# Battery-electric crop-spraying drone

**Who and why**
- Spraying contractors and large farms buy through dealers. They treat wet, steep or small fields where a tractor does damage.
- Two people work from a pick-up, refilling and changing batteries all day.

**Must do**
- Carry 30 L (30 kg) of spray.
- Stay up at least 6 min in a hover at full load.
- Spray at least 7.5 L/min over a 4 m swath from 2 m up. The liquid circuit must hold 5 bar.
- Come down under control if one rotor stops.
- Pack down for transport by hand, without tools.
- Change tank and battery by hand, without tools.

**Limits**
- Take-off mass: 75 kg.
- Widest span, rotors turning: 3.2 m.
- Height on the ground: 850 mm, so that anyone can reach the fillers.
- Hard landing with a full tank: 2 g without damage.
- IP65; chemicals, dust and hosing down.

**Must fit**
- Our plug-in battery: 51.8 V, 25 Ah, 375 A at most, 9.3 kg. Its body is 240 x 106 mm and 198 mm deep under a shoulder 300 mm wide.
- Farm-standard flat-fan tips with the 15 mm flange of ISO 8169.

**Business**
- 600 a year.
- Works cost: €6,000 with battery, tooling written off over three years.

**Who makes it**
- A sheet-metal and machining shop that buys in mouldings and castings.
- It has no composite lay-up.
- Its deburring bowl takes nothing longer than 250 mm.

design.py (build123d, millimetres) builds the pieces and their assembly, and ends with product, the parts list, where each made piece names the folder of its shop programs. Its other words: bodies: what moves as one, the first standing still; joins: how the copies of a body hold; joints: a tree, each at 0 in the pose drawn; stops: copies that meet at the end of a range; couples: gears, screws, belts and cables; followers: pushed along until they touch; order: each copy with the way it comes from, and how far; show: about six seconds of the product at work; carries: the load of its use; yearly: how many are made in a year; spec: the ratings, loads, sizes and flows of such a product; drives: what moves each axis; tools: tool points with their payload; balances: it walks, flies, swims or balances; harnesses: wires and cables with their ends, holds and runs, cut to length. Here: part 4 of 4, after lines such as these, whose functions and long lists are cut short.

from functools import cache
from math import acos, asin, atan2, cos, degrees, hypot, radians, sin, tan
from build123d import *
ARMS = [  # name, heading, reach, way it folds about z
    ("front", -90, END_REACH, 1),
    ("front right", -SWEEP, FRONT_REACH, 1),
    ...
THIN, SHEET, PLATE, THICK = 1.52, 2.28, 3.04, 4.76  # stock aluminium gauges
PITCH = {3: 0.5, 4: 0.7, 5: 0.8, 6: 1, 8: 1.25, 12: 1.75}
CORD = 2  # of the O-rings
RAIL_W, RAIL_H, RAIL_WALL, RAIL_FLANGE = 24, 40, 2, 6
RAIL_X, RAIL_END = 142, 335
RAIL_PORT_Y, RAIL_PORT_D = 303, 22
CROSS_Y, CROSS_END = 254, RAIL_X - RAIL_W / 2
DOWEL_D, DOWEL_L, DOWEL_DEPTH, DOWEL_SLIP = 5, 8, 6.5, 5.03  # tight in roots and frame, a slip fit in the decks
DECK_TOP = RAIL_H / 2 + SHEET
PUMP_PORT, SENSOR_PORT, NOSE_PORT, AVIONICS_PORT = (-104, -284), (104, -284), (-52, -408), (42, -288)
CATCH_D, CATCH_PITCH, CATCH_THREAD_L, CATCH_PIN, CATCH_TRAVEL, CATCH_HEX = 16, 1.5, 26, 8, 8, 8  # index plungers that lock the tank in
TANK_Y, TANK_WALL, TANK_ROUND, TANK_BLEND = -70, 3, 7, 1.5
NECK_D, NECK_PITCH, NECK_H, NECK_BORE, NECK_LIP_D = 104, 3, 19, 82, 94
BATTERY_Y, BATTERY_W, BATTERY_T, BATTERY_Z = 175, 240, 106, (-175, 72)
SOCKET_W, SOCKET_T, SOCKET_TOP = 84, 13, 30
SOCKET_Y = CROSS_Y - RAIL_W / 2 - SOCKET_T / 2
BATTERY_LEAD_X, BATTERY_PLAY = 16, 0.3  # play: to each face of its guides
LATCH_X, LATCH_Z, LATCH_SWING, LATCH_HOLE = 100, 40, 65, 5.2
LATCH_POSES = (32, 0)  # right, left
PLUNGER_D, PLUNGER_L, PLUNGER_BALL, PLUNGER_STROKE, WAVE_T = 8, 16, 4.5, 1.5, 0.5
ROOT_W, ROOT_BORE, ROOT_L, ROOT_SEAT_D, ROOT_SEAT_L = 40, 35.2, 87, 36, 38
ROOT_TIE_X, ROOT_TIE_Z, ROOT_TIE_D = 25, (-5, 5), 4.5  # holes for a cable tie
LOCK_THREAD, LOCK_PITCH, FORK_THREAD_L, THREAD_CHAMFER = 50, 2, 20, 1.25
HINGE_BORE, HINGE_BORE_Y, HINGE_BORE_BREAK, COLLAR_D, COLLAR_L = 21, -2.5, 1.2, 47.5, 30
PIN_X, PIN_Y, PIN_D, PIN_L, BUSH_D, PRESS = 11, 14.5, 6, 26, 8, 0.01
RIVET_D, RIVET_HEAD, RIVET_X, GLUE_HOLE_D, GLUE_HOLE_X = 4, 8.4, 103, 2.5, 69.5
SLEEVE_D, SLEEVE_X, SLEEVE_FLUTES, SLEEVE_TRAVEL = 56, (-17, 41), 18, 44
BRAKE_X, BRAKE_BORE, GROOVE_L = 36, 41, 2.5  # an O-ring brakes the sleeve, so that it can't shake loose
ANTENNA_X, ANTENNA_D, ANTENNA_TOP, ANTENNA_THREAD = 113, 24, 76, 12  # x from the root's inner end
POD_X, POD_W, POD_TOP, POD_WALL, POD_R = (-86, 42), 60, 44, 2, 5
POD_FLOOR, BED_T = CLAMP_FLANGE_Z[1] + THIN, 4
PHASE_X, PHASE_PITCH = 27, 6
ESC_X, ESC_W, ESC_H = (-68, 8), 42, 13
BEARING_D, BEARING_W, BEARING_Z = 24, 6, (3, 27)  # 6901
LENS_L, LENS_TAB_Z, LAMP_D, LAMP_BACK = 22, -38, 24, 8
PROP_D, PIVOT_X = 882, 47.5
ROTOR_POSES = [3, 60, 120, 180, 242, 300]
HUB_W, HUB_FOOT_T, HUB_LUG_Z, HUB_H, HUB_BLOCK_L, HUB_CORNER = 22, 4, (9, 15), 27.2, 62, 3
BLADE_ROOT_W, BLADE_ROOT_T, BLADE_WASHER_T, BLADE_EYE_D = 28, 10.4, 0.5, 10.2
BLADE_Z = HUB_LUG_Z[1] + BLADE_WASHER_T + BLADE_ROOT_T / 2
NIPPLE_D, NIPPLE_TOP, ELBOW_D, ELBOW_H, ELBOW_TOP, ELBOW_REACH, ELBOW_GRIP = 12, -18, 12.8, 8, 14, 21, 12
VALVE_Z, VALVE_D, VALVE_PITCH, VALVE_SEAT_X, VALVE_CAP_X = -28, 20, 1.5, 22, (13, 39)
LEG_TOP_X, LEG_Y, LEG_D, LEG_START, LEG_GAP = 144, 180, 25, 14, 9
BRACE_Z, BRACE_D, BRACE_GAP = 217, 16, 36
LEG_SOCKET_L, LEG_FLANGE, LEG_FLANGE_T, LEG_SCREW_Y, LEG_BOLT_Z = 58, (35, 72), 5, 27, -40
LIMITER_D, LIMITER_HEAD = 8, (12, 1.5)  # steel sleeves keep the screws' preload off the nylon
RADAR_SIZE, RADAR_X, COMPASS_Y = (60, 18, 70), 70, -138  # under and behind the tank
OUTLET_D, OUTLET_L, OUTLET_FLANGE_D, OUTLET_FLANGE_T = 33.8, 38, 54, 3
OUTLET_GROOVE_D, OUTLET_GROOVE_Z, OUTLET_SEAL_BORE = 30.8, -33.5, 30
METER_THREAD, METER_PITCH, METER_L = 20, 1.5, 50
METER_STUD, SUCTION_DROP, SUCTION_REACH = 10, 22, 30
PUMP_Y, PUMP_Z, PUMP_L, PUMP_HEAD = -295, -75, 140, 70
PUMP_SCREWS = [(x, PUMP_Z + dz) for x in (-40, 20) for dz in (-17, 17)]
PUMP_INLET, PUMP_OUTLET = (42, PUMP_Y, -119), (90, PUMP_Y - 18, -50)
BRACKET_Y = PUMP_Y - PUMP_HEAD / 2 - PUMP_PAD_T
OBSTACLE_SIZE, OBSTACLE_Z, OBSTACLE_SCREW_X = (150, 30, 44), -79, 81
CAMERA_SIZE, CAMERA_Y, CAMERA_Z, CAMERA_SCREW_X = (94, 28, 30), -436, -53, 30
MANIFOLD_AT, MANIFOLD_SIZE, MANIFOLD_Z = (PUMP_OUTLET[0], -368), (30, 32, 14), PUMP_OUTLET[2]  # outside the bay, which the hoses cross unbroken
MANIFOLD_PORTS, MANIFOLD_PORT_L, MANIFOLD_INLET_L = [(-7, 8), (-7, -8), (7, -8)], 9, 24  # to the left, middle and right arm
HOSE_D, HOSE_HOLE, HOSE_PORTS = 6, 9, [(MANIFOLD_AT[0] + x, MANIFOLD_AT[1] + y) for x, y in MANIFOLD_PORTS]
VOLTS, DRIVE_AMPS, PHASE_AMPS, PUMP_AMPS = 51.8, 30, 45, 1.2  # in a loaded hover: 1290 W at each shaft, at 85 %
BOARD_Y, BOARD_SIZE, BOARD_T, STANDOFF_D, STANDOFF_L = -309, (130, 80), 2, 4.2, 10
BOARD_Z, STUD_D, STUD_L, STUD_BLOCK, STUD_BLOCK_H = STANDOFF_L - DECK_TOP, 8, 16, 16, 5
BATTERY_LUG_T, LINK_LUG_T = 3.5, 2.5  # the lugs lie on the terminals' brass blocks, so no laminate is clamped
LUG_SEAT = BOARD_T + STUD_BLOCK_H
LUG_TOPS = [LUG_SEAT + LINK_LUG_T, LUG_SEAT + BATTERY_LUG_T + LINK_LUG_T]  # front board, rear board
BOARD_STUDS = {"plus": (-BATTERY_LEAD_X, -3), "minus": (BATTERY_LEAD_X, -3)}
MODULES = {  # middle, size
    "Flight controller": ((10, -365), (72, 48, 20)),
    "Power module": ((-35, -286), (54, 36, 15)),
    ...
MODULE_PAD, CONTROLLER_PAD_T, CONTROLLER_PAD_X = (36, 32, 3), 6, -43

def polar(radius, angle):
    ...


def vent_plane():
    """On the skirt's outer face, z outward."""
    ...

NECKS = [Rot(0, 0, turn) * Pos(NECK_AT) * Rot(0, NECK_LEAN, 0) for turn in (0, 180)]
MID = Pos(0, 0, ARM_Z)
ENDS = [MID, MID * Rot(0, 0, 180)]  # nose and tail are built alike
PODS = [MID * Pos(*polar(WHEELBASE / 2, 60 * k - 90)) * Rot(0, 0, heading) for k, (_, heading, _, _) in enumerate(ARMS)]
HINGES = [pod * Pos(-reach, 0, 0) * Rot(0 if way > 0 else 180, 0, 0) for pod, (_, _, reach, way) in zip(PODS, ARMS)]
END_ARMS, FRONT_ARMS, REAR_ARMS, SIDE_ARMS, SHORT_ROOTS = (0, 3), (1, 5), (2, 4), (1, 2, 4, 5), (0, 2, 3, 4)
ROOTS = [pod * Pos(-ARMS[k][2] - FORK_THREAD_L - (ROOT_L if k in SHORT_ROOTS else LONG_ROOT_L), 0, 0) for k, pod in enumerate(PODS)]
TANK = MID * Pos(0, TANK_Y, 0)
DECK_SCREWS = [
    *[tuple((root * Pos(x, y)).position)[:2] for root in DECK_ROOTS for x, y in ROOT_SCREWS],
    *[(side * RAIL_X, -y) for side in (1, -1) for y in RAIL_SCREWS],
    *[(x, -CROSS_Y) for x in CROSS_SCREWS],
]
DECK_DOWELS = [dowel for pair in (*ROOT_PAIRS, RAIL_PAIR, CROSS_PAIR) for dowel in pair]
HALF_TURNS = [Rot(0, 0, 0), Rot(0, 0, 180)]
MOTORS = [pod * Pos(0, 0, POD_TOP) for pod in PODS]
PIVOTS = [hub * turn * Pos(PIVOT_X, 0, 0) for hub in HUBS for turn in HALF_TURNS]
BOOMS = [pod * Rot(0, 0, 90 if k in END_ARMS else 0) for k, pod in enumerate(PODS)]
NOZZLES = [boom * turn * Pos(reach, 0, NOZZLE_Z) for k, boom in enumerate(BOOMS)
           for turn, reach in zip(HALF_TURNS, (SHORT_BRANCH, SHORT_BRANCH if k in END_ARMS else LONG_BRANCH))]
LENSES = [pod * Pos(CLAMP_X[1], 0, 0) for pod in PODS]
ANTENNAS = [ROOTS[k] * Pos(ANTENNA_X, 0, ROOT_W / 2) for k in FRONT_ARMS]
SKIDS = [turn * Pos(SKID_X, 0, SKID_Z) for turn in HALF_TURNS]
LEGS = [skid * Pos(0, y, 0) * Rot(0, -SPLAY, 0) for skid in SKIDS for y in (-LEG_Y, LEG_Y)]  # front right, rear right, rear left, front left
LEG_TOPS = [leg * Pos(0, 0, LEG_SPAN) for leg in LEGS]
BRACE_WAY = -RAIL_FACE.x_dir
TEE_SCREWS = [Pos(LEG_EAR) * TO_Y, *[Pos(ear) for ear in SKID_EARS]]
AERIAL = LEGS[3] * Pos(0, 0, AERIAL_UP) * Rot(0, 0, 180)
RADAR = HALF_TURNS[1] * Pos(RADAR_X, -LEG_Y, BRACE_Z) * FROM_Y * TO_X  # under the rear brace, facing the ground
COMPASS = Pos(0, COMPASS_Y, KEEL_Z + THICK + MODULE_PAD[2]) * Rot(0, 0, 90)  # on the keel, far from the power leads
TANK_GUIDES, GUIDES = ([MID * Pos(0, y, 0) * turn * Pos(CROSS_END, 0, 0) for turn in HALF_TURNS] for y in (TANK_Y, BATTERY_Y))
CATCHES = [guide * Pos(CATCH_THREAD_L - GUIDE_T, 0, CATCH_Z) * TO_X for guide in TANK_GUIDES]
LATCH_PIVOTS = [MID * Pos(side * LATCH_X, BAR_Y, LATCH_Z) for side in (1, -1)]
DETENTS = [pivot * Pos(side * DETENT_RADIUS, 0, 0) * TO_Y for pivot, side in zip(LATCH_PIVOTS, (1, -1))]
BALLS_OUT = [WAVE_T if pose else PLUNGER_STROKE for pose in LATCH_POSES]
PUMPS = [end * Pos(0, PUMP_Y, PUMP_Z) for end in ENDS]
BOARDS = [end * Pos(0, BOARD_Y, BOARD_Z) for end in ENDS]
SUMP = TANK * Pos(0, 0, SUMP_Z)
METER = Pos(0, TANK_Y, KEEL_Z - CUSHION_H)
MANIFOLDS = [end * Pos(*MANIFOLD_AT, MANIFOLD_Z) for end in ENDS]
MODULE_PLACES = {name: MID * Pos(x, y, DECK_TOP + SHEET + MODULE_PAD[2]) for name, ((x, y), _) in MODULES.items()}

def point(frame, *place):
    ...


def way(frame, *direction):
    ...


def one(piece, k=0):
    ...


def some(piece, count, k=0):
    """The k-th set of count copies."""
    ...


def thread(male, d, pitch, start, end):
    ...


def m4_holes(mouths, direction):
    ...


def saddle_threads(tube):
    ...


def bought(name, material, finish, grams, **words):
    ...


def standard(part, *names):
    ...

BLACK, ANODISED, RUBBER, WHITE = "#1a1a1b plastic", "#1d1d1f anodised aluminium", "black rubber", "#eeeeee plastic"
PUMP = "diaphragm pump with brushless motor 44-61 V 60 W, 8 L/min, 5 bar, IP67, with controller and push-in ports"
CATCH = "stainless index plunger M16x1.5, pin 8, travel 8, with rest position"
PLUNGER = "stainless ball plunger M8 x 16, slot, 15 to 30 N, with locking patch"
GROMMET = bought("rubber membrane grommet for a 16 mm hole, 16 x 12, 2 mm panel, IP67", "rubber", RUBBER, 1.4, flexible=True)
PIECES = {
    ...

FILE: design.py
    "Catch body": bought(CATCH, "stainless steel 303", "stainless steel", 35, threads=[thread(True, CATCH_D, CATCH_PITCH, (0, 0, -1), (0, 0, -CATCH_THREAD_L))]),
    "Catch plunger": bought(CATCH, "stainless steel 303", BLACK, 35),
    "Detent body": bought(PLUNGER, "stainless steel 303", "stainless steel", 4.8, threads=[thread(True, PLUNGER_D, PITCH[PLUNGER_D], (0, 0, -PLUNGER_L), (0, 0, 0))]),
    "Detent ball": bought(PLUNGER, "stainless steel 420", "stainless steel", 0.4),
    "Spray tip": bought("flat fan spray tip 110-02, ISO 8169", "acetal (POM)", "#f2cf12 plastic", 1),  # twelve pass 8.4 L/min at 2.4 bar
    "Pump": bought(PUMP, "PA6-GF30", BLACK, 540, threads=m4_holes([(x, -PUMP_HEAD / 2, z - PUMP_Z) for x, z in PUMP_SCREWS], (0, 8, 0))),
    "Pump rotor": bought(PUMP, "stainless steel", "steel", 150),
    "Manifold": bought("push-in manifold on stand-off feet, 8 mm to 3 x 6 mm, 10 bar", "PBT", BLACK, 26),
    "Valve opener": bought("press-in opening pin for the tank valve, on a knurled ring, to our drawing", "stainless steel 316", "stainless steel", 11),
    "Outlet valve": bought("self-closing tank valve cartridge M20x1.5 with its seal and a 50 mesh strainer", "PP", BLACK, 14,
                           threads=[thread(True, METER_THREAD, METER_PITCH, (0, 0, -OUTLET_L), (0, 0, TANK_WALL))]),
    **{name: {"bought": f"ORING {bore}x{CORD}", "material": "rubber FKM"}
       for name, bore in (("Outlet seal", OUTLET_SEAL_BORE), ("Meter seal", METER_THREAD), ("Sleeve brake", BRAKE_BORE))},
    "Flow meter": bought("electromagnetic flow meter 0.5-12 L/min, 12 V, CAN with loop-through socket, M20x1.5, flanged, IP67", "PP", BLACK, 102, threads=[
        thread(True, METER_THREAD, METER_PITCH, (0, 0, 0), (0, 0, METER_STUD)), thread(False, METER_THREAD, METER_PITCH, (0, 0, -METER_L), (0, 0, 12 - METER_L))]),
    "Suction tee": bought("push-in branch tee M20x1.5, 12 mm tube", "PBT", BLACK, 30, threads=[thread(True, METER_THREAD, METER_PITCH, (0, 0, 0), (0, 0, 10))]),
    "Canopy breather": bought("snap-in membrane vent 6 mm", "rubber EPDM", RUBBER, 0.3),
    "Cap breather": bought("snap-in duckbill air inlet valve 6 mm, 10 L/min at 20 mbar", "rubber FKM", RUBBER, 0.4),
    "Battery": bought("plug-in lithium battery pack 14S 51.8 V 25 Ah 15C in a hard IP65 case, with protection board, thermistor and power switch", "PC", "#3b3d40 plastic", 9280),
    "Battery socket": bought("anti-spark blade socket 60 V 300 A, 450 A peak, with 50 mm2 leads", "PA6-GF30 V0", BLACK, 110),
    "Flight controller": bought("agricultural flight controller with IMU, barometer and a mode for a stopped rotor that gives up heading, 12 V 5 W", "aluminium", "aluminium", 90),
    "Power module": bought("power module 14S to 12 V 4 A with voltage monitor", "aluminium", "aluminium", 45),
    "CAN hub": bought("CAN hub 12 V", "ABS", BLACK, 30),
    "RTK unit": bought("dual-antenna RTK receiver with 840 MHz link, 12 V 2 W", "aluminium", ANODISED, 60),
    "Receiver": bought("2.4 GHz control and video receiver, 12 V 3 W, with a camera port limited to 1 A", "ABS", BLACK, 35),
    "Antenna": bought("helical RTK antenna with M12 stud and coax lead", "ASA", BLACK, 25, threads=[thread(True, ANTENNA_THREAD, PITCH[ANTENNA_THREAD], (0, 0, 0), (0, 0, -10))]),
    "Terrain radar": bought("24 GHz terrain radar 12 V 1.5 W, CAN, IP67", "PC", "#47474a plastic", 95, threads=saddle_threads(BRACE_D)),
    "Link aerial": bought("omnidirectional twin aerial 840 MHz and 2.4 GHz with two coax leads, IP67", "ASA", "#47474a plastic", 55, threads=saddle_threads(LEG_D)),
    "Compass": bought("potted compass 12 V 0.2 W, CAN, IP67", "ASA", BLACK, 15),
    "Obstacle radar": bought("24 GHz obstacle radar 12 V 2 W, CAN, IP67", "PC", BLACK, 150),
    "Camera": bought("FPV camera 120 degrees with 8 W lamps, 12 V, IP67", "aluminium", BLACK, 85,
                     threads=m4_holes([(x, 0, -DECK_TOP - CAMERA_Z) for x in (-CAMERA_SCREW_X, CAMERA_SCREW_X)], (0, 0, -8))),
    "Deck grommet": GROMMET,
    "Lead grommet": GROMMET,
    "Blind grommet": bought("blind rubber grommet for a 16 mm hole, 2 mm panel", "rubber", RUBBER, 2, flexible=True),
    "Hose grommet": bought("rubber grommet for a 9 mm hole and a 6 mm hose, 2 mm panel", "rubber", RUBBER, 0.5, flexible=True),
    "Tray grommet": bought("rubber grommet for a 25 mm hole, 25 x 19, 2 mm panel", "rubber", RUBBER, 2.6, flexible=True),
    "Rail grommet": bought("slim rubber grommet 22 x 18, 2 mm panel", "rubber", RUBBER, 2, flexible=True),
    "Terminal stud": bought(f"solder-in power terminal, {STUD_BLOCK} mm block with M8 x {STUD_L} stud, tin plated, 300 A", "brass", "tin", 18,
                            threads=[thread(True, STUD_D, PITCH[STUD_D], (0, 0, LUG_SEAT), (0, 0, LUG_SEAT + STUD_L))]),
    "Terminal boot": bought("push-on insulating cap for an M8 nut", "silicone", RUBBER, 1.5),
    "Hinge bush": bought("wrapped composite bush 6 x 8 x 8", "bronze", "bronze", 1.3),
    "Leg socket sleeve": bought(f"flanged compression limiter for M5, {LIMITER_D} x {LEG_FLANGE_T}, knurled", "stainless steel 303", "blackened steel", 2.5),
    "Blade washer": bought("PTFE thrust washer 10.2 x 24 x 0.5", "PTFE", "#303030 plastic", 0.4),
    "Socket rivet": bought("sealed stainless blind rivet 4 x 9.5, dome head, black", "stainless steel 316", "blackened steel", 1.6, set=True),
    "Clamp rivet": bought("sealed stainless blind rivet 4 x 11, dome head, black", "stainless steel 316", "blackened steel", 1.8, set=True),
    # Machine screws that have no lock nut are bought with a nylon locking patch
    **standard("ISO7380 M3x8", "Guide screw", "Tank guide screw", "Lens screw", "Board screw"),
    **standard("ISO7380 M4x6", "Fork screw"),
    **standard("ISO7380 M4x8", "Lower deck screw", "Upper deck screw", "Tray screw", "Keel screw", "Bracket screw", "Manifold screw", "Camera screw"),
    **standard("ISO7380 M4x10", "Motor screw", "Saddle screw", "Radar screw", "Bar screw"),
    **standard("ISO7380 M4x12", "Pump screw"),
    **standard("ISO7380 M5x12", "Leg socket screw"),
    **standard("ISO7380 M5x16", "Latch screw"),
    **standard("ISO4762 M3x8", "Antenna screw"),
    **standard("ISO4762 M3x12", "Boom screw", "Housing screw", "Socket screw"),
    **standard("ISO4762 M4x10", "Hub screw"),
    **standard("ISO4762 M4x16", "Tee screw", "Brace bolt"),
    **standard("ISO4762 M4x20", "Clamp screw"),
    **standard("ISO4762 M4x40", "Leg bolt"),
    **standard("ISO4762 M6x30", "Blade bolt"),
    **standard("ISO10511 M4", "Leg nut", "Tee nut", "Brace nut"),
    **standard("ISO7040 M5", "Latch nut"),
    **standard("ISO7040 M6", "Blade nut"),
    **standard("ISO4032 M8", "Terminal nut"),
    **standard("DIN137 M8", "Terminal washer"),
    **standard("DIN137 M10", "Blade spring washer"),
    **standard(f"ISO2338 {DOWEL_D}x{DOWEL_L}", "Deck dowel", "Latch stop"),
    **standard("TAPPING 4.2x13", "Canopy screw"),
    **standard(f"ISO2338 {PIN_D}x{PIN_L}", "Hinge pin"),
    **standard("DIN137 M5", "Latch washer"),
    **standard("CLINCH M4", "Clinch nut", "Tray nut", "Manifold nut"),
    **standard(f"STANDOFF M3x{STANDOFF_L}", "Standoff"),
}

ABOVE, BELOW = [0, 0, 1], [0, 0, -1]
FOLD = 90 + degrees(acos((COLLAR_D / 2 - PIN_Y) / hypot(PIN_X, LOCK_THREAD / 2 - THREAD_CHAMFER - PIN_Y)) - atan2(LOCK_THREAD / 2 - THREAD_CHAMFER - PIN_Y, PIN_X))  # collar meets fork
HUB_STOP = (PIVOT_X - HUB_BLOCK_L / 2 + HUB_CORNER, HUB_W / 2 - HUB_CORNER)
BLADE_FOLD = 180 - degrees(atan2(HUB_STOP[1], HUB_STOP[0]) + asin((BLADE_ROOT_W / 2 + HUB_CORNER) / hypot(*HUB_STOP)))  # blade meets hub
UNLOCKED, SLEEVE_STROKE = 360 * SLEEVE_TRAVEL / LOCK_PITCH, RIVET_X - RIVET_HEAD / 2 - SLEEVE_X[1]
BLADE_STOWED = 93
bodies, joins, joints, couples, followers, stops, drives, order = {"frame": []}, [], [], [], [], [], [], []


def put(copies, direction=None, travel=30, **words):
    step = {"put": [copies] if isinstance(copies, str) else copies}
    return {**step, "from": list(direction), "travel": travel, **words} if direction else step


def aside(name, steps, direction, travel, **words):
    """Builds a group on the bench, then fits it."""
    return [{"group": name, "steps": steps}, put("@" + name, direction, travel, **words)]


def joint(name, kind, on, moves, at, axis, **words):
    joints.append({"name": name, "type": kind, "on": on, "moves": moves, "at": at, "axis": axis, **words})


def root_of(k):
    return one("Arm root", SHORT_ROOTS.index(k)) if k in SHORT_ROOTS else one("Long arm root", FRONT_ARMS.index(k))


def tube_of(k):
    return next(one(name, arms.index(k)) for name, arms in (("End arm tube", END_ARMS), ("Front arm tube", FRONT_ARMS), ("Rear arm tube", REAR_ARMS)) if k in arms)


def rotor_of(k):
    return [one(piece, k) for piece in ("Motor bell", "Rotor yoke", "Magnet ring")]


def ready_to_fold(k, turns=0):
    """Sleeve off its thread, hub across the arm, and both blades laid back along the arm."""
    name, heading = ARMS[k][:2]
    across = (heading + 90 - ROTOR_POSES[k] + 180) % 360 - 180
    return {f"{name} lock.turn": UNLOCKED, f"{name} rotor": across + 360 * turns, f"{name} blade 1": BLADE_STOWED, f"{name} blade 2": -BLADE_STOWED}


def dowelled(member, places):
    """The steps that press a frame member's dowels in from both faces; places are (end, number in DECK_DOWELS)."""
    lower, upper = ([one("Deck dowel", (2 * e + face) * len(DECK_DOWELS) + n) for e, n in places] for face in (0, 1))
    joins.extend([dowel, member, "press"] for dowel in lower + upper)
    return [put(member), put(lower, BELOW), put(upper, ABOVE)]


def bay_of(k):
    """An arm's bay, and whether it is the left."""
    return (k + 1) // 3 % 2, (k + 1) % 3


def build_frame():
    rails = ["Right rail-1", "Left rail-1"]
    order.append(put("Lower deck-1"))
    for r, name in enumerate(("right rail", "left rail")):
        order.extend(aside(name, dowelled(rails[r], [(0, 6 + r), (1, 7 - r)]), ABOVE, 30))
    order.extend([put("Lower deck-2", BELOW), put(some("Standoff", 8), BELOW), put(some("Manifold nut", 4), ABOVE)])
    for e, name in enumerate(("front cross member", "rear cross member")):
        order.extend(aside(name, dowelled(one("Cross member", e), [(e, 8), (e, 9)]), ABOVE, 50))
    for k, hinge in enumerate(HINGES):
        e, s = bay_of(k)
        screws = [put(screw, way(hinge, 0, side, 0)) for screw, side in zip(some("Fork screw", 2, k), (1, -1))]
        steps = [*dowelled(root_of(k), [(e, 2 * s), (e, 2 * s + 1)]), put(one("Hinge fork", k), way(hinge, 1, 0, 0), 50), *screws]
        order.extend(aside(f"{ARMS[k][0]} root", steps, ABOVE, 50))
        joins.append([one("Hinge fork", k), root_of(k), "glue"])
    order.extend([put(some("Lower deck screw", 2 * len(DECK_SCREWS)), BELOW), put(some("Bay wall", 4) + some("Bay corner", 4), ABOVE, 50)])
    for e, end in enumerate(ENDS):
        grommets = some("Deck grommet", 4, e)[:3] + some("Hose grommet", 3, e)
        order.extend([put(grommets, BELOW), put(some("Rail grommet", 2, e), way(end, -1, 0, 0), 10)])
        joins.extend([grommet, one("Lower deck", e), "snap"] for grommet in grommets)
        joins.extend([grommet, rails[e], "snap"] for grommet in some("Rail grommet", 2, e))
        joins.extend([insert, one("Lower deck", e), "press"] for insert in some("Standoff", 4, e) + some("Manifold nut", 2, e))
        joins.extend([strip, one(deck, e), "glue"] for strip in some("Bay wall", 2, e) + some("Bay corner", 2, e) for deck in ("Lower deck", "Upper deck"))
        joins.extend([pad, rails[e], "glue"] for pad in some("Rail pad", 3, e))
    for g, guide in enumerate(GUIDES):
        inward = way(guide, -1, 0, 0)
        order.extend([put([one("Bay guide", g), one("Tank guide", g)], inward), put(some("Guide screw", 2, g) + some("Tank guide screw", 4, g), inward)])
    order.extend([put(some("Rail pad", 6), ABOVE), put(some("Lead grommet", 2), (0, 1, 0), 10), put(some("Blind grommet", 2), (0, -1, 0), 10)])
    joins.extend([grommet, one("Cross member", e), "snap"] for e, piece in enumerate(("Blind grommet", "Lead grommet")) for grommet in some(piece, 2))


def build_landing_gear():
    for b, pair in enumerate(((0, 3), (1, 2))):
        steps = [put(one("Brace", b))]
        for g in pair:
            leg, up, outward = LEGS[g], way(LEGS[g], 0, 0, 1), way(LEGS[g], *-BRACE_WAY)
            steps += [put(one("Brace end", g), outward), put(one("Brace collar", g), outward), put(one("Leg", g), up, 260),
                      put(one("Brace bolt", g), way(leg, 0, 1, 0)), put(one("Brace nut", g), way(leg, 0, -1, 0)), put(one("Leg socket", g), up, 70),
                      put(one("Leg bolt", g), way(leg, 1, 0, 0), 50), put(one("Leg nut", g), way(leg, -1, 0, 0)), put(some("Leg socket sleeve", 2, g), BELOW, 12)]
            joins.extend([sleeve, one("Leg socket", g), "press"] for sleeve in some("Leg socket sleeve", 2, g))
            joins.extend([[one("Brace end", g), one("Brace", b), "glue"], [one("Brace collar", g), one("Leg", g), "clamp"], [one("Leg socket", g), one("Leg", g), "glue"]])
        order.extend(aside(f"leg pair {b + 1}", steps, BELOW, 30))
    order.append(put(some("Leg socket screw", 8), BELOW, 18))
    for s, skid in enumerate(SKIDS):
        ends = list(zip((2 * s, 2 * s + 1), (way(skid, 0, -1, 0), way(skid, 0, 1, 0))))
        steps = [put(one("Skid", s)), *[put(one("Skid tee", g), out, 200) for g, out in ends], *[put(one("Skid cap", g), out) for g, out in ends]]
        order.extend(aside(f"skid {s + 1}", steps, way(LEGS[2 * s], 0, 0, -1), 60))
        for g, _ in ends:
            joins.extend([[one("Skid tee", g), one("Skid", s), "clamp"], [one("Skid tee", g), one("Leg", g), "clamp"], [one("Skid cap", g), one("Skid", s), "press"]])
            for ear, screw, nut in zip(TEE_SCREWS, some("Tee screw", 3, g), some("Tee nut", 3, g)):
                order.extend([put(screw, way(LEGS[g] * ear, 0, 0, 1)), put(nut, way(LEGS[g] * ear, 0, 0, -1))])
    compass_pad = one("Module pad", len(MODULES))
    order.extend([put("Keel-1", ABOVE), put(some("Keel saddle", 2), BELOW), put(some("Keel screw", 4), BELOW),
                  put(["Cup cushion-1", compass_pad], ABOVE), put("Cup cushion-2", BELOW), put(["Coupling cup-1", "Compass-1"], ABOVE), put("Valve opener-1", ABOVE, 50),
                  put("Meter seal-1", BELOW), put("Flow meter-1", BELOW), put("Suction tee-1", BELOW),
                  put("Aerial saddle-1", (0, 1, 0)), put("Link aerial-1", (0, -1, 0)), put(some("Saddle screw", 2), (0, 1, 0)),
                  put("Radar saddle-1", ABOVE), put("Terrain radar-1", BELOW), put(some("Saddle screw", 2, 1), ABOVE)])
    joins.extend([["Keel saddle-1", "Brace-1", "clamp"], ["Keel saddle-2", "Brace-2", "clamp"], ["Aerial saddle-1", "Leg-4", "clamp"], ["Radar saddle-1", "Brace-2", "clamp"],
                  *[[pad, "Keel-1", "glue"] for pad in (*some("Cup cushion", 2), compass_pad)], ["Compass-1", compass_pad, "glue"], ["Valve opener-1", "Coupling cup-1", "press"]])


def build_equipment():
    for e, (end, name) in enumerate(zip(ENDS, ("front", "rear"))):
        ahead, astern, nuts = way(end, 0, -1, 0), way(end, 0, 1, 0), some("Clinch nut", 6, e)
        steps = [put(one("Pump bracket", e)), put(nuts[:4], BELOW), put(nuts[4:], astern), put(one("Pump pad", e), astern),
                 put([one("Pump", e), one("Pump rotor", e)], astern), put(some("Pump screw", 4, e), ahead),
                 put(one("Obstacle radar", e), ahead), put(some("Radar screw", 2, e), ahead)]
        order.extend([*aside(f"{name} pump unit", steps, BELOW, 30), put(some("Bracket screw", 4, e), ABOVE), put(one("Manifold", e), BELOW),
                      put(some("Manifold screw", 2, e), BELOW, 15),
                      *aside(f"{name} board", [put(one("Distribution board", e)), put(some("Terminal stud", 2, e), ABOVE)], ABOVE, 50), put(some("Board screw", 4, e), ABOVE)])
        joins.extend([nut, one("Pump bracket", e), "press"] for nut in nuts)
        joins.extend([stud, one("Distribution board", e), "solder"] for stud in some("Terminal stud", 2, e))
        bodies[f"{name} pump rotor"] = [one("Pump rotor", e)]
        joint(f"{name} pump", "hinge", "frame", f"{name} pump rotor", point(PUMPS[e], 0, 0, 0), way(end, 1, 0, 0))
        drives.append({"joint": f"{name} pump", "by": [one("Pump", e), one("Pump rotor", e)], "rated": 0.19, "peak": 0.4, "speed": 18000})
    order.extend([put("Camera-1", BELOW), put(some("Camera screw", 2), ABOVE), put("Battery socket-1", (0, -1, 0)), put(some("Socket screw", 4), (0, -1, 0)),
                  *[put(some(piece, 4), ABOVE) for piece in ("Terminal washer", "Terminal nut", "Terminal boot")]])
    joins.extend([boot, nut, "press"] for boot, nut in zip(some("Terminal boot", 4), some("Terminal nut", 4)))


def build_boom(k):
    """The steps that make up one boom with its nozzles, and its copies."""
    halves = some("End boom half", 2, END_ARMS.index(k)) if k in END_ARMS else [one(f"Side boom {hand} half", SIDE_ARMS.index(k)) for hand in ("right", "left")]
    steps = [put(halves[0]), put(halves[1], way(BOOMS[k], 0, 1, 0)), put(one("Boom head", k), ABOVE, 50)]
    joins.extend([[*halves, "weld"], *[[one("Boom head", k), half, "glue"] for half in halves]])  # a vibration weld, and epoxy on primed faces
    for n in (2 * k, 2 * k + 1):
        out = way(NOZZLES[n], 1, 0, 0)
        steps += [put(one("Nozzle body", n), BELOW), *[put(one(piece, n), out) for piece in ("Diaphragm", "Valve plunger", "Valve spring", "Valve cap")]]
        joins.extend([one("Nozzle body", n), half, "glue"] for half in halves)
    return steps, [copy for step in steps for copy in step["put"]]


def build_tip(n):
    """Tip and gasket go into the cap, and a quarter turn locks that on its nozzle."""
    cap, name = one("Nozzle cap", n), f"tip {n + 1}"
    joins.append([cap, one("Nozzle body", n), "snap"])  # a bayonet with a detent
    return aside(name, [put(cap), put(one("Spray tip", n), ABOVE), put(one("Tip gasket", n), ABOVE)], BELOW, 30,
                 turn={"at": point(NOZZLES[n], 0, 0, 0), "axis": BELOW, "angle": 90})

def build_arm(k):
    name, hinge, pod, sleeve = ARMS[k][0], HINGES[k], PODS[k], one("Lock sleeve", k)
    out, tube, socket, clamp = way(pod, 1, 0, 0), tube_of(k), one("Hinge socket", k), one("Tube clamp", k)
    lens = one("Red lens", k - 2) if k in (2, 3, 4) else one("Green lens", min(k, 2))
    stator = [one("Motor base", k), one("Stator core", k), one("Stator winding", k), *some("Motor bearing", 2, k)]
    (boom_steps, boom), bushes, pad = build_boom(k), some("Hinge bush", 2, k), one("Controller pad", k)
    order.extend([
        *aside(f"{name} socket", [put(socket), *[put(bush, way(hinge, 0, 0, side)) for bush, side in zip(bushes, (-1, 1))], put(one("Sleeve brake", k), out, 80)], out, 30),
        put(one("Hinge pin", k), ABOVE, 40), put(sleeve, out, 140), put(tube, out, 70),
        *[put(rivet, way(hinge, 0, side, 0)) for rivet, side in zip(some("Socket rivet", 2, k), (1, -1))],
        put(clamp, out, 50), put(one("Clamp rivet", k), way(pod, 0, 1, 0)), put(some("Clamp screw", 2, k), way(pod, 0, 1, 0)),
        *aside(f"{name} boom", boom_steps, BELOW, 30), put(some("Boom screw", 4, k), BELOW, 60), *build_tip(2 * k), *build_tip(2 * k + 1),
        {"put": [one("Hose elbow", k), one("Elbow bolt", k)], "path": [[0, 0, ELBOW_GRIP + 1], way(pod, 10, 0, 0), [0, 0, 60]]},
        put(one("Pod floor", k), ABOVE),
        *aside(f"{name} drive", [put(one("Controller housing", k)), put([*stator, *rotor_of(k)], ABOVE),
                                 put(some("Motor screw", 4, k), BELOW), put(pad, BELOW), put(one("Speed controller", k), BELOW, 40)], ABOVE, 30),
        put(some("Housing screw", 4, k), BELOW, 15),
        *aside(f"{name} lamp", [put(lens), put(one("Arm lamp", k), way(pod, -1, 0, 0), 40)], out, 30), put(some("Lens screw", 2, k), out),
    ])
    joins.extend([
        [one("Hinge pin", k), one("Hinge fork", k), "press"], *[[bush, socket, "press"] for bush in bushes], [tube, socket, "glue"], [clamp, tube, "clamp"],
        *[[rivet, tube, "stake"] for rivet in (*some("Socket rivet", 2, k), one("Clamp rivet", k))],  # the mandrel swells the blind end
        [pad, one("Controller housing", k), "glue"], [one("Speed controller", k), pad, "glue"], [one("Arm lamp", k), lens, "glue"],
    ])
    bodies[f"{name} arm"] = [
        socket, tube, clamp, lens, pad, *bushes, *stator, *boom,
        *[one(piece, k) for piece in ("Sleeve brake", "Clamp rivet", "Hose elbow", "Elbow bolt", "Pod floor", "Speed controller", "Controller housing", "Arm lamp")],
        *[copy for piece in ("Socket rivet", "Clamp screw", "Lens screw", "Nozzle cap", "Spray tip", "Tip gasket") for copy in some(piece, 2, k)],
        *[copy for piece in ("Boom screw", "Motor screw", "Housing screw") for copy in some(piece, 4, k)],
    ]
    bodies[f"{name} sleeve"] = [sleeve]
    first = ready_to_fold(k)
    if k in END_ARMS:  # the side arm that it swings toward is folded before it
        first |= ready_to_fold(k + 1) | {f"{ARMS[k + 1][0]} fold": FOLD}
    # Folded arms and blades are held by the packing's straps and foam holders, which are left out
    joint(f"{name} fold", "hinge", "frame", f"{name} arm", point(hinge, PIN_X, PIN_Y, 0), way(hinge, 0, 0, 1), range=[0, FOLD], after=first)
    # The sleeve is a union nut: it rides on the socket, between collar and rivet heads, and screws onto the fork.
    joint(f"{name} lock", "turn-slide", f"{name} arm", f"{name} sleeve", point(hinge, 0, 0, 0), out,
          range={"slide": [0, SLEEVE_STROKE], "turn": [0, 360 * SLEEVE_STROKE / LOCK_PITCH]})
    couples.append({"follows": f"{name} lock.slide", "drive": f"{name} lock.turn", "ratio": LOCK_PITCH / 360, "between": [one("Hinge fork", k), sleeve]})
    stops.extend({"joint": f"{name} lock.slide", "at": x, "between": [sleeve, other]} for x, other in ((0, socket), (SLEEVE_STROKE, one("Socket rivet", 2 * k))))
    stops.extend({"joint": f"{name} fold", "at": angle, "between": [socket, one("Hinge fork", k)]} for angle in (0, FOLD))


def build_covers():
    order.extend([put(some("Antenna base", 2), ABOVE), put(some("Antenna screw", 4), ABOVE), put(some("Antenna", 2), ABOVE)])
    for e, name in enumerate(("front", "rear")):
        deck, tray, nuts, grommets = one("Upper deck", e), one("Tray", e), some("Tray nut", 4, e), [some("Deck grommet", 4, e)[3], one("Tray grommet", e)]
        steps = [put(deck), put(nuts, BELOW), put(tray, ABOVE), put(some("Tray screw", 4, e), ABOVE), put(grommets, ABOVE)]
        if name == "front":
            steps += [put(some("Module pad", len(MODULES)), ABOVE), put([one(module) for module in MODULES], ABOVE)]
        order.extend([*aside(f"{name} deck", steps, ABOVE, 30), put(some("Upper deck screw", len(DECK_SCREWS), e), ABOVE), put(one("Canopy gasket", e), ABOVE)])
        joins.append([one("Canopy gasket", e), deck, "glue"])
        joins.extend([*[[nut, deck, "press"] for nut in nuts], [grommets[0], deck, "snap"], [grommets[1], tray, "snap"], [one("Canopy breather", e), one("Canopy", e), "snap"]])
    for m, module in enumerate(MODULES):
        joins.extend([[one("Module pad", m), "Tray-1", "glue"], [one(module), one("Module pad", m), "glue"]])  # adhesive on both faces
    order.extend([put(some("Canopy", 2), ABOVE, 120), put(some("Canopy screw", 8), BELOW, 60)])
    order.extend(put(one("Canopy breather", e), way(end, *vent_plane().z_dir)) for e, end in enumerate(ENDS))


def build_propeller(k):
    name, washers = ARMS[k][0], some("Blade washer", 4, k)
    blades = some("Blade CW" if k % 2 else "Blade CCW", 2, k // 2)
    steps = [put(one("Propeller hub", k)), put(some("Blade sleeve", 2, k), ABOVE), put(washers[0::2], ABOVE), put(blades, ABOVE), put(washers[1::2], ABOVE),
             put(some("Blade spring washer", 2, k), ABOVE), put(one("Hub plate", k), ABOVE), put(some("Blade bolt", 2, k), ABOVE), put(some("Blade nut", 2, k), BELOW)]
    order.extend([*aside(f"{name} propeller", steps, ABOVE, 30), put(some("Hub screw", 4, k), ABOVE, 40)])
    bodies[f"{name} bell"] = [*rotor_of(k), *some("Hub screw", 4, k), *[c for step in steps for c in step["put"] if c not in blades]]
    joint(f"{name} rotor", "hinge", f"{name} arm", f"{name} bell", point(MOTORS[k], 0, 0, BEARING_Z[1]), ABOVE)
    # A loaded hover asks 4.3 N m at 2860 rpm. The peak is one rotor's, for seconds; the controller keeps all six to the battery's 375 A, 1.6 times the take-off weight
    drives.append({"joint": f"{name} rotor", "by": [one("Motor base", k), one("Motor bell", k)], "rated": 5.4, "peak": 11, "speed": 24000})
    for b, blade in enumerate(blades):  # the spring washer gives a light drag; rotation pulls the blades straight
        bodies[f"{name} blade {b + 1}"] = [blade]
        joint(f"{name} blade {b + 1}", "hinge", f"{name} bell", f"{name} blade {b + 1}", point(PIVOTS[2 * k + b], 0, 0, BLADE_Z), ABOVE,
              range=[-BLADE_FOLD, BLADE_FOLD], holds_by=[washers[2 * b], blade])


def build_battery():
    detents = list(zip(some("Detent body", 2), some("Detent ball", 2)))
    steps = [put("Latch bar-1"), *[put(some(piece, 2), (0, 1, 0)) for piece in ("Latch stop", "Latch washer", "Battery latch", "Latch screw")],
             put(some("Latch nut", 2), (0, -1, 0)), *[put(list(detent), (0, -1, 0)) for detent in detents]]
    order.extend([put("Battery-1", ABOVE, 280), *aside("latches", steps, (0, -1, 0), 15), put(some("Bar screw", 4), ABOVE)])
    bodies["battery"], opened = ["Battery-1"], {}
    for s, (name, side, pose) in enumerate(zip(("right latch", "left latch"), (1, -1), LATCH_POSES)):
        bodies[name], opened[name] = [one("Battery latch", s)], LATCH_SWING - pose
        joint(name, "hinge", "frame", name, point(LATCH_PIVOTS[s], 0, 2, 0), [0, -side, 0], range=[-pose, opened[name]], holds_by=[one("Latch washer", s), *bodies[name]])
        stops.append({"joint": name, "at": opened[name], "between": [*bodies[name], one("Latch stop", s)]})
        joins.append([one("Latch stop", s), "Latch bar-1", "press"])
        bodies[f"{name} ball"] = [detents[s][1]]
        joint(f"{name} detent", "slide", "frame", f"{name} ball", point(DETENTS[s], 0, 0, -1), [0, 1, 0], range=[-BALLS_OUT[s], PLUNGER_STROKE - BALLS_OUT[s]])
        followers.append({"joint": f"{name} detent", "between": [detents[s][1], *bodies[name]], "toward": 1})
    joint("battery lift", "slide", "frame", "battery", point(MID, 0, BATTERY_Y, 0), ABOVE, range=[0, 280], comes_out=True, after=opened, holds_by="hand")
    stops.append({"joint": "battery lift", "at": 0, "between": ["Battery-1", "Rail pad-3"]})


def build_tank():
    outlet, necks, feet = ["Tank outlet-1", "Outlet valve-1", "Outlet seal-1"], some("Filler neck", 2), some("Tank foot", 4)
    steps = [put("Tank-1"), put(feet, BELOW), *[put(copy, BELOW, 80) for copy in outlet], *[put(copy, way(neck, 0, 0, 1)) for copy, neck in zip(necks, NECKS)]]
    order.extend(aside("tank", steps, ABOVE, 460))
    joins.extend([fitting, "Tank-1", "weld"] for fitting in ("Tank outlet-1", *necks, *feet))  # spin and hot-plate welds
    bodies["tank"], released = ["Tank-1", *outlet, *necks, *feet], {}
    for c, name in enumerate(("right catch", "left catch")):
        bodies[name], released[name], outward = [one("Catch plunger", c)], CATCH_TRAVEL, way(CATCHES[c], 0, 0, 1)
        order.append(put([one("Catch body", c), *bodies[name]], outward, 40))
        joint(name, "slide", "frame", name, point(CATCHES[c], 0, 0, 0), outward, range=[0, CATCH_TRAVEL])
    stops.append({"joint": "tank lift", "at": 0, "between": ["Tank-1", "Rail pad-1"]})
    joint("tank lift", "slide", "frame", "tank", point(SUMP, 0, 0, OUTLET_GROOVE_Z), ABOVE, range=[0, 460], comes_out=True, after=released, holds_by="hand")
    for c, (name, neck) in enumerate(zip(("right cap", "left cap"), NECKS)):
        cap, gasket, breather = bodies[name] = [one("Filler cap", c), one("Cap gasket", c), one("Cap breather", c)]
        order.extend(aside(name, [put(cap), put(gasket, way(neck, 0, 0, -1)), put(breather, way(neck, 0, 0, 1))], way(neck, 0, 0, 1), 30))
        joins.extend([[gasket, cap, "press"], [breather, cap, "snap"]])  # the gasket springs into the relief behind the thread
        joint(name, "screw", "tank", name, point(TANK * neck, 0, 0, 0), way(neck, 0, 0, 1), pitch=NECK_PITCH, range=[0, 360 * NECK_H / NECK_PITCH], comes_out=True)


build_frame()
build_landing_gear()
build_equipment()
for arm in range(len(ARMS)):
    build_arm(arm)
build_covers()
for arm in range(len(ARMS)):
    build_propeller(arm)
build_battery()
build_tank()


# ---- Wiring
# 51.8 V, 183 A in a hover, 375 A at most: battery with its own switch and protection -> blade socket -> 50 mm2 -> rear board's terminals -> 16 mm2 link -> front board.
#   Six drives, 30 A each, 80 A at 4000 rpm: XT90 at J5 to J7 of each board -> AWG10 through root, hinge and tube -> 80 A speed controller -> three AWG10 phases, 45 A -> motor.
#   Two pumps, 1.2 A each, 5 A fuse: J11 -> pump's own controller. Power module, 0.6 A, 2 A fuse: J13 of the front board.
# 12 V for flight, 1.8 A: power module -> flight controller, receiver with camera, CAN hub -> RTK unit. It doesn't reach the boards.
# 12 V for sensors, 0.5 A: each board's own converter, 1 A fuse -> a resettable fuse for each of J16 (obstacle radar) and J18 (flow meter and compass, or terrain radar).
# Throttle lines: flight controller -> J14 -> J8 to J10 (drives) and J12 (pump); the rear four go on through the signal link.
#   Each signal ground that lies beside a power return has 10 ohm in series on the board, which keeps motor current out of it.
# Each arm lamp hangs on its speed controller. There are no brakes, encoders or stop button: the pilot disarms by radio.
harnesses = []
SIGNAL, BOARDS_IN, ANY_PORT = "AWG26 PTFE", "Board screw-8", "any CAN port serves"
FOLD_SLACK, HALF_WAVE, LEG_TIE_Z, TIE_PITCH = 48, 60, 255, 100
ARM_TAILS = [(78, 141, 281), (42, 90, 143), (78, 141, 91)]  # from the breakout in the root to drive plug, throttle plug and manifold
HOSE_WAYS = [[(55, -360, 8), (-20, -360, 8)], [(55, -368, 6), (20, -372, 6)], []]  # over the end drive's plug


def jack(e, number, **words):
    return {"board": one("Distribution board", e), "ref": f"J{number}", **words}


def end_on(copy, by, frame, at, out, row=None, **words):
    return {"on": copy, "by": by, "at": point(frame, *at), "out": way(frame, *out), **({"row": way(frame, *row)} if row else {}), **words}


def hold(frame, at, along, **words):
    return {"at": point(frame, *at), "along": way(frame, *along), **words}


def route(frame, *places):
    return [point(frame, *place) for place in places]


def harness(name, after, ends, runs, wires=(), **words):
    harnesses.append({"name": name, "after": after, "ends": ends, "runs": runs, "wires": list(wires), **words})


def pin_to_pin(a, b, nets, size=SIGNAL, first=(1, 1)):
    return [[net, f"{a}.{first[0] + n}", f"{b}.{first[1] + n}", f"{size} {colour}", amps] for n, (net, colour, amps) in enumerate(nets)]


def can(ground="GND"):
    return [("CANH", "yellow", 0.05), ("CANL", "green", 0.05), (ground, "black", 0.05)]


def bus(amps=0.6, plus="+12V"):
    return [(plus, "red", amps), *can()[:2], ("GND", "black", amps)]


def cable(kind, d, a, b, nets, first=(1, 1)):
    return {"kind": kind, "d": d, "from": a, "to": b, "cores": [[net, str(first[0] + n), str(first[1] + n), colour, amps] for n, (net, colour, amps) in enumerate(nets)]}


def sensor_cable(a, b, port, amps):
    return cable("2x2x0.14 twisted PUR cable", 3.2, a, b, bus(amps, f"+12V_J{port}"))


def supply(net, amps):
    return [("GND", "black", amps), (net, "red", amps)]


def throttle(number):
    return [(f"PWM{number}", "white", 0.01), (f"SGND{number}", "black", 0.02)]


def hose(name, after, d, start, end, run, **words):
    harness(name, after, {"a": start, "b": end}, [["a", *run, "b"]], cables=[{"kind": f"white PU hose {d}x{round(0.65 * d)}", "d": d, "colour": "white", "from": "a", "to": "b"}], **words)


def lead(name, after, start, end, run, nets, size=SIGNAL, holds=(), **dress):
    harness(name, after, {"a": start, "b": end}, [{"via": ["a", *run, "b"], **dress}], pin_to_pin("a", "b", nets, size), holds=dict(holds))


def module_port(module, by, side, along):
    """A socket in one side of a module; side is its outward direction."""
    (length, width, _), (x, y) = MODULES[module][1], side
    at = (x * length / 2 + abs(y) * along, y * width / 2 + abs(x) * along, 7)
    return end_on(one(module), by, MODULE_PLACES[module], at, (x, y, 0), (abs(y), abs(x), 0), after="@front deck", keyed="by length")


def snake(k, z):
    """Through the hinge, then in waves along the tube; they straighten as the arm folds."""
    reach = ARMS[k][2]
    return route(PODS[k], (-reach, ARMS[k][3] * HINGE_BORE_Y, z), *[(HALF_WAVE * (n + 1.4) - reach, 11 * (-1) ** n, z) for n in range(6)])


def wire_arm(k):
    (name, _, reach, side), pod, root, esc = ARMS[k], PODS[k], ROOTS[k], one("Speed controller", k)
    e, s = bay_of(k)
    (port_x, port_y), (to_power, to_signal, to_manifold) = MANIFOLD_PORTS[s], ARM_TAILS[s]
    inside = round((pod.position - root.position).length) - ROOT_TIE_X
    ends = {"power": jack(e, 5 + s, keyed="by length", fitted_in_place=True),  # soldered on once the leads are through the hinge
            "signal": jack(e, 8 + s, keyed="by length"), "esc": end_on(esc, "lead", pod, (2, 2, POD_FLOOR), BELOW, (0, 1, 0))}
    through = {"via": ["root", inside + 20 + FOLD_SLACK, point(root, 2 * ROOT_TIE_X, side * 8 * (k in SIDE_ARMS), 2), *snake(k, 5), point(pod, -40, 0, 8), "esc"], "cover": "braid"}
    wires = pin_to_pin("power", "esc", supply("VBAT", DRIVE_AMPS), "AWG10 silicone")
    signal = cable("2x0.14 twisted cable", 2.4, "signal", "esc", throttle(s + 1), first=(1, 3))
    breakout = hold(root, (ROOT_TIE_X, 0, 3), (1, 0, 0))
    in_bay, in_arm = route(ENDS[e], (*HOSE_PORTS[s], -RAIL_H / 2), *HOSE_WAYS[s]), inside + FOLD_SLACK - ELBOW_REACH
    hose_run, hose_ties = [to_manifold + in_arm, *in_bay, point(root, 2 * ROOT_TIE_X, 0, -8)], {}
    if k in SIDE_ARMS:  # far from their plugs, so leads and hose are tied to the root's walls
        breakout = hold(root, (ROOT_TIE_X, side * (ROOT_BORE / 2 - 6), 0), (1, 0, 0), tie=root_of(k))
        hose_ties["root"] = hold(root, (ROOT_TIE_X, side * (HOSE_D + 1 - ROOT_BORE) / 2, 0), (1, 0, 0), tie=root_of(k))
        hose_run = [to_manifold, *in_bay, "root", in_arm]
    harness(f"{name} arm", f"@{name} drive", ends, [["power", to_power, "root"], ["signal", to_signal, "root"], through], wires, holds={"root": breakout}, cables=[signal])
    hose(f"{name} hose", one("Tube clamp", k), HOSE_D,
         end_on(one("Manifold", e), "fitting", MANIFOLDS[e], (port_x, port_y, MANIFOLD_PORT_L), ABOVE),
         end_on(one("Hose elbow", k), "fitting", pod, (-ELBOW_REACH, 0, NIPPLE_TOP + ELBOW_H), (-1, 0, 0)),
         [*hose_run, *snake(k, -6), point(pod, -60, 0, NIPPLE_TOP + ELBOW_H)], holds=hose_ties)
    lead(f"{name} phases", esc,
         end_on(esc, "solder", pod, (ESC_X[1], 0, POD_FLOOR + 4), (1, 0, 0), (0, 1, 0), pitch=PHASE_PITCH),
         end_on(one("Motor base", k), "lead", pod, (PHASE_X, 0, POD_TOP), BELOW, (0, 1, 0), pitch=PHASE_PITCH),
         [28], [(phase, colour, PHASE_AMPS) for phase, colour in zip("UVW", ("blue", "yellow", "orange"))], "AWG10 silicone")
    lead(f"{name} lamp", f"@{name} drive", end_on(esc, "lead", pod, (4, -9, POD_FLOOR), BELOW, (0, 1, 0)),
         end_on(one("Arm lamp", k), "JST GH 2", LENSES[k], (LAMP_BACK, 0, 0), (-1, 0, 0), (0, 1, 0)), [82], supply("+12V", 0.1))


def wire_bay(e):
    name, bay, pump, (port_x, port_y) = ("front", "rear")[e], ENDS[e], one("Pump", e), PUMP_PORT
    ends = {"power": jack(e, 11), "signal": jack(e, 12, keyed="by length"), "pump": end_on(pump, "lead", bay, (-PUMP_L / 2, port_y, PUMP_Z), (-1, 0, 0), (0, 1, 0))}
    runs = [{"via": ["pump", 80, "port"], "cover": "braid"}, ["port", 31, "power"], ["port", 78, "signal"]]
    wires = pin_to_pin("power", "pump", supply("VPUMP", PUMP_AMPS), "AWG20 silicone") + pin_to_pin("signal", "pump", throttle(4), first=(1, 3))
    harness(f"{name} pump", BOARDS_IN, ends, runs, wires, holds={"port": hold(bay, (port_x, port_y, -15), ABOVE)})
    radar = end_on(one("Obstacle radar", e), "lead", bay, (NOSE_PORT[0], BRACKET_Y - 20, OBSTACLE_Z + OBSTACLE_SIZE[2] / 2), ABOVE, (1, 0, 0))
    harness(f"{name} radar", BOARDS_IN, {"a": jack(e, 16, keyed=ANY_PORT), "b": radar}, [["a", 190, point(bay, *NOSE_PORT, -DECK_TOP), "b"]], cables=[sensor_cable("a", "b", 16, 0.17)])
    hose(f"{name} pressure hose", one("Manifold", e), 8, end_on(pump, "fitting", bay, PUMP_OUTLET, (0, -1, 0)),
         end_on(one("Manifold", e), "fitting", MANIFOLDS[e], (0, MANIFOLD_INLET_L, 0), (0, 1, 0)), [PUMP_OUTLET[1] - MANIFOLD_AT[1] - MANIFOLD_INLET_L])
    hose(f"{name} suction hose", BOARDS_IN, 12,
         end_on("Suction tee-1", "fitting", METER * HALF_TURNS[e], (0, -SUCTION_REACH, -METER_L - SUCTION_DROP), (0, -1, 0)), end_on(pump, "fitting", bay, PUMP_INLET, (-1, 0, 0)),
         [(416, 545)[e], point(HALF_TURNS[e], 0, -LEG_Y - 10, BRACE_Z - 28), point(bay, -5, PUMP_Y, -190)])


def wire_frame():
    def stud(e, pole, seat, out, mm2):
        at = point(BOARDS[e], *list(BOARD_STUDS.values())[pole], seat)
        return {"on": one("Terminal stud", 2 * e + pole), "by": "ring M8", "mm2": mm2, "at": at, "out": out, "row": ABOVE}

    def link_end(e, pole):
        """The link's lug and its way to the board's edge; the lug further from the rail points past the other terminal."""
        far, y = e == pole, point(BOARDS[e], *BOARD_STUDS["plus"])[1]
        places = route(MID, (20, y + 19, 5), (48, y + 11, 6)) if far else []
        return stud(e, pole, LUG_TOPS[e] - LINK_LUG_T, [*polar(1, 35 * far), 0], 16), places

    def in_rail(side, z):
        half = [(BOARD_SIZE[0] / 2 + 10, RAIL_PORT_Y + 4 + 1.5 * z, 3), (CROSS_END - 22, RAIL_PORT_Y + 2, z), (RAIL_X + 4, RAIL_PORT_Y + 2, z)]
        return route(MID, *[(side * x, end * y, z) for end in (-1, 1) for x, y, z in half[::-end]])

    def down_leg(g, side, port, bay=MID):
        """Through the deck, round the leg's socket, and down the leg's back in three ties."""
        heights = {"high": LEG_TIE_Z + 2 * TIE_PITCH, "middle": LEG_TIE_Z + TIE_PITCH, "low": LEG_TIE_Z}
        ties = {name: hold(LEGS[g], (0, side * (LEG_D / 2 + 2), z), BELOW, tie=one("Leg", g)) for name, z in heights.items()}
        return ties, [290, point(bay, *port, -DECK_TOP), *route(LEG_TOPS[g], (15, -side * 45, -45), (24, 0, -LEG_SOCKET_L)), "high", TIE_PITCH, "middle", TIE_PITCH, "low"]

    for n, (net, colour, side) in enumerate((("VBAT", "red", 1), ("GND", "black", -1))):
        socket = end_on("Battery socket-1", "lead", MID, (side * BATTERY_LEAD_X, SOCKET_Y + SOCKET_T / 2, 0), (0, 1, 0))
        lead(f"{colour} battery lead", "Socket screw-1", socket, stud(1, n, LUG_SEAT, [0, -1, 0], 50), [60], [(net, colour, 6 * DRIVE_AMPS + 3)], "50 mm2 silicone")
        (front, ahead), (rear, astern) = link_end(0, n), link_end(1, n)
        lead(f"{colour} link", "Socket screw-1", front, rear, [874, *ahead, *in_rail(1, -4 * side), *astern[::-1]],
             [(net, colour, 3 * DRIVE_AMPS + 2)], "16 mm2 silicone", dressed=True, **{"in": "Right rail-1"})
    lead("signal link", BOARDS_IN, jack(0, 15), jack(1, 14), [840, point(MID, -50, -292, 12), *in_rail(-1, 0)[1:-1], point(MID, -50, 292, 12)],
         can("LGND>GND") + [(f"PWM{n + 4}>PWM{n}", "white", 0.01) for n in range(1, 5)], cover="twisted", dressed=True, **{"in": "Left rail-1"})

    def on_brace(e, x):
        return hold(HALF_TURNS[e], (x, BRACE_D / 2 + 2.5 - LEG_Y, BRACE_Z), (-1, 0, 0), tie=one("Brace", e))

    ties, run = down_leg(2, 1, SENSOR_PORT, ENDS[1])
    radar = end_on("Terrain radar-1", "lead", RADAR, (10, -(BRACE_D + RADAR_SIZE[1]) / 2, RADAR_SIZE[2] / 2), ABOVE, (1, 0, 0))
    harness("terrain radar", BOARDS_IN, {"a": jack(1, 18, keyed=ANY_PORT), "b": radar}, [["a", *run, 95, "outer", 82, "b"]],
            holds=ties | {"outer": on_brace(1, 180)}, cables=[sensor_cable("a", "b", 18, 0.13)])
    ties, run = down_leg(0, 1, SENSOR_PORT)
    meter = end_on("Flow meter-1", "lead", METER, (8, -26, -16), (0, -1, 0), (1, 0, 0))
    harness("flow meter", BOARDS_IN, {"a": jack(0, 18, keyed=ANY_PORT), "b": meter}, [["a", *run, 95, "outer", 120, "inner", 108, "b"]],
            holds=ties | {"outer": on_brace(0, 180), "inner": on_brace(0, 60)}, cables=[sensor_cable("a", "b", 18, 0.12)])
    ends = {"a": end_on("Flow meter-1", "M5 4", METER, (-15, -19, -20), (-1, 0, 0), (0, 1, 0)), "b": end_on("Compass-1", "lead", COMPASS, (0, MODULE_PAD[1] / 2, 5), (0, 1, 0), (1, 0, 0))}
    harness("compass", BOARDS_IN, ends, [["a", 95, "b"]], cables=[sensor_cable("a", "b", 18, 0.02)])

    ties, (_, *run) = down_leg(3, -1, PUMP_PORT)
    ends = {"aerial": end_on("Link aerial-1", "lead", AERIAL, (-20, -LEG_D / 2, 26), (0, 1, 0), (1, 0, 0)),
            "rtk": module_port("RTK unit", "SMA", (-1, 0), 13), "receiver": module_port("Receiver", "SMA", (0, 1), 0)}
    runs = [["fork", 385, point(MID, *AVIONICS_PORT, DECK_TOP), point(MID, -60, -280, 12), *run, 105, "aerial"], ["fork", 38, "rtk"], ["fork", 160, "receiver"]]
    harness("link aerial", BOARDS_IN, ends, runs, holds=ties | {"fork": hold(MID, (AVIONICS_PORT[0] - 3, AVIONICS_PORT[1] + 4, DECK_TOP + 10), BELOW)},
            cables=[{"kind": "RG178 coax", "d": 1.8, "from": radio, "to": "aerial"} for radio in ("rtk", "receiver")])


def wire_avionics():
    deck, left, right, ahead, astern = "@front deck", (-1, 0), (1, 0), (0, -1), (0, 1)
    riser = point(MID, *AVIONICS_PORT, DECK_TOP + SHEET)
    lead("avionics supply", BOARDS_IN, jack(0, 13), module_port("Power module", "JST XH 2", right, 0), [93, riser], supply("VAUX", 0.6)[::-1], "AWG22 silicone")
    lead("throttles", BOARDS_IN, jack(0, 14), module_port("Flight controller", "JST GH 11", astern, 22), [88, riser], can() + [(f"PWM{n}", "white", 0.01) for n in range(1, 9)])
    lead("12 V", deck, module_port("Power module", "JST XH 4", ahead, 18), module_port("Flight controller", "JST XH 4", astern, -20), [34], bus(1.8), "AWG22 silicone")
    lead("receiver", deck, module_port("Flight controller", "JST XH 4", left, 0), module_port("Receiver", "JST XH 4", right, -5), [37], bus(1.1), "AWG22 silicone")
    lead("hub", deck, module_port("Flight controller", "JST GH 4", right, 0), module_port("CAN hub", "JST GH 4", left, 0), [36], bus())
    lead("RTK", deck, module_port("CAN hub", "JST GH 4", astern, 0), module_port("RTK unit", "JST GH 4", ahead, 0), [25], bus())
    lead("camera", deck, end_on("Camera-1", "lead", MID, (-38, CAMERA_Y + CAMERA_SIZE[1] / 2, CAMERA_Z), (0, 1, 0), (1, 0, 0)), module_port("Receiver", "JST GH 3", ahead, 5),
         [127, *route(MID, (*NOSE_PORT, -DECK_TOP), (*NOSE_PORT, DECK_TOP))], [*supply("+12V", 0.8), ("VIDEO", "yellow", 0.02)], cover="sleeve")
    for a, (k, length) in enumerate(zip(FRONT_ARMS, (332, 382))):
        ends = {"a": end_on(one("Antenna", a), "lead", ANTENNAS[a], (0, 0, 4), BELOW), "b": module_port("RTK unit", "SMA", left, 13 * a - 13)}
        run = ["a", length, *route(ROOTS[k], (ANTENNA_X - 20, 0, 13), (0, 0, 13)), riser, "b"]
        harness(f"{ARMS[k][0]} antenna", one("Antenna", a), ends, [run], cables=[{"kind": "RG178 coax", "d": 1.8, "from": "a", "to": "b"}])


for arm in range(len(ARMS)):
    wire_arm(arm)
for bay_number in range(len(ENDS)):
    wire_bay(bay_number)
wire_frame()
wire_avionics()


SPIN = [-4 if k % 2 else 4 for k in range(len(ARMS))]  # neighbours turn opposite ways
SPRAYING = {f"{name} rotor": 360 * turns for (name, *_), turns in zip(ARMS, SPIN)} | {"front pump": 1800, "rear pump": 1800}
STOWED = {axis: value for k, turns in enumerate(SPIN) for axis, value in ready_to_fold(k, turns).items()}
BLADES_OUT = {f"{name} rotor": STOWED[f"{name} rotor"] + 180 * side for name, *_, side in ARMS}  # so that they clear the next arm's motor
BLADES_ASTERN = {f"{ARMS[k][0]} rotor": BLADES_OUT[f"{ARMS[k][0]} rotor"] + turn for k, turn in zip(END_ARMS, (180 - FOLD, -FOLD))}  # so that the folded end arms' blades don't stick out sideways

product = {
    "name": "Six-rotor crop sprayer, 30 litres",
    "yearly": 600,
    "pieces": PIECES,
    "bodies": bodies,
    "joins": joins,
    "joints": joints,
    "couples": couples,
    "followers": followers,
    "stops": stops,
    "drives": drives,
    "tools": [{"on": "Tank-1", "at": point(TANK, 0, 0, -60), "payload_kg": 30}],
    "balances": True,
    "carries": [{"on": ["Tank-1"], "newtons": 300}],
    "harnesses": harnesses,
    "order": order,
    "show": [
        {"move": SPRAYING, "seconds": 3, "steady": True},
        {"move": STOWED, "seconds": 1},
        *[{"move": BLADES_OUT | {f"{ARMS[k][0]} fold": FOLD for k in pair}, "seconds": 0.8} for pair in (REAR_ARMS, FRONT_ARMS, END_ARMS)],
        {"move": BLADES_ASTERN, "seconds": 0.8},
    ],
    "spec": {
        "grams": 37800, "size": [None, None, 775], "volts": VOLTS,
        "ip": 65,  # the roots' mouths and the frame's butt joints are filled with silicone once the leads are in, which is left out
        "loads": [{"on": one("Tube clamp", 2), "newtons": 270, "way": ABOVE, "at": point(PODS[2], 0, 0, 0)}, {"in": "End boom half-1", "bar": 5}],
        "flows": [  # the second goes on to the tip once 0.5 bar lifts the diaphragm, which is drawn shut
            {"of": "water", "bar": 0.05, "in": point(SUMP, 4, 0, -10), "out": point(METER, 0, 3 - SUCTION_REACH, -METER_L - SUCTION_DROP), "bore": 4},
            {"of": "water", "bar": 5, "in": point(PODS[0], 3 - ELBOW_REACH, 0, NIPPLE_TOP + ELBOW_H), "out": point(NOZZLES[0], 0, 0, VALVE_Z / 2), "bore": 3},
        ],
    },
}
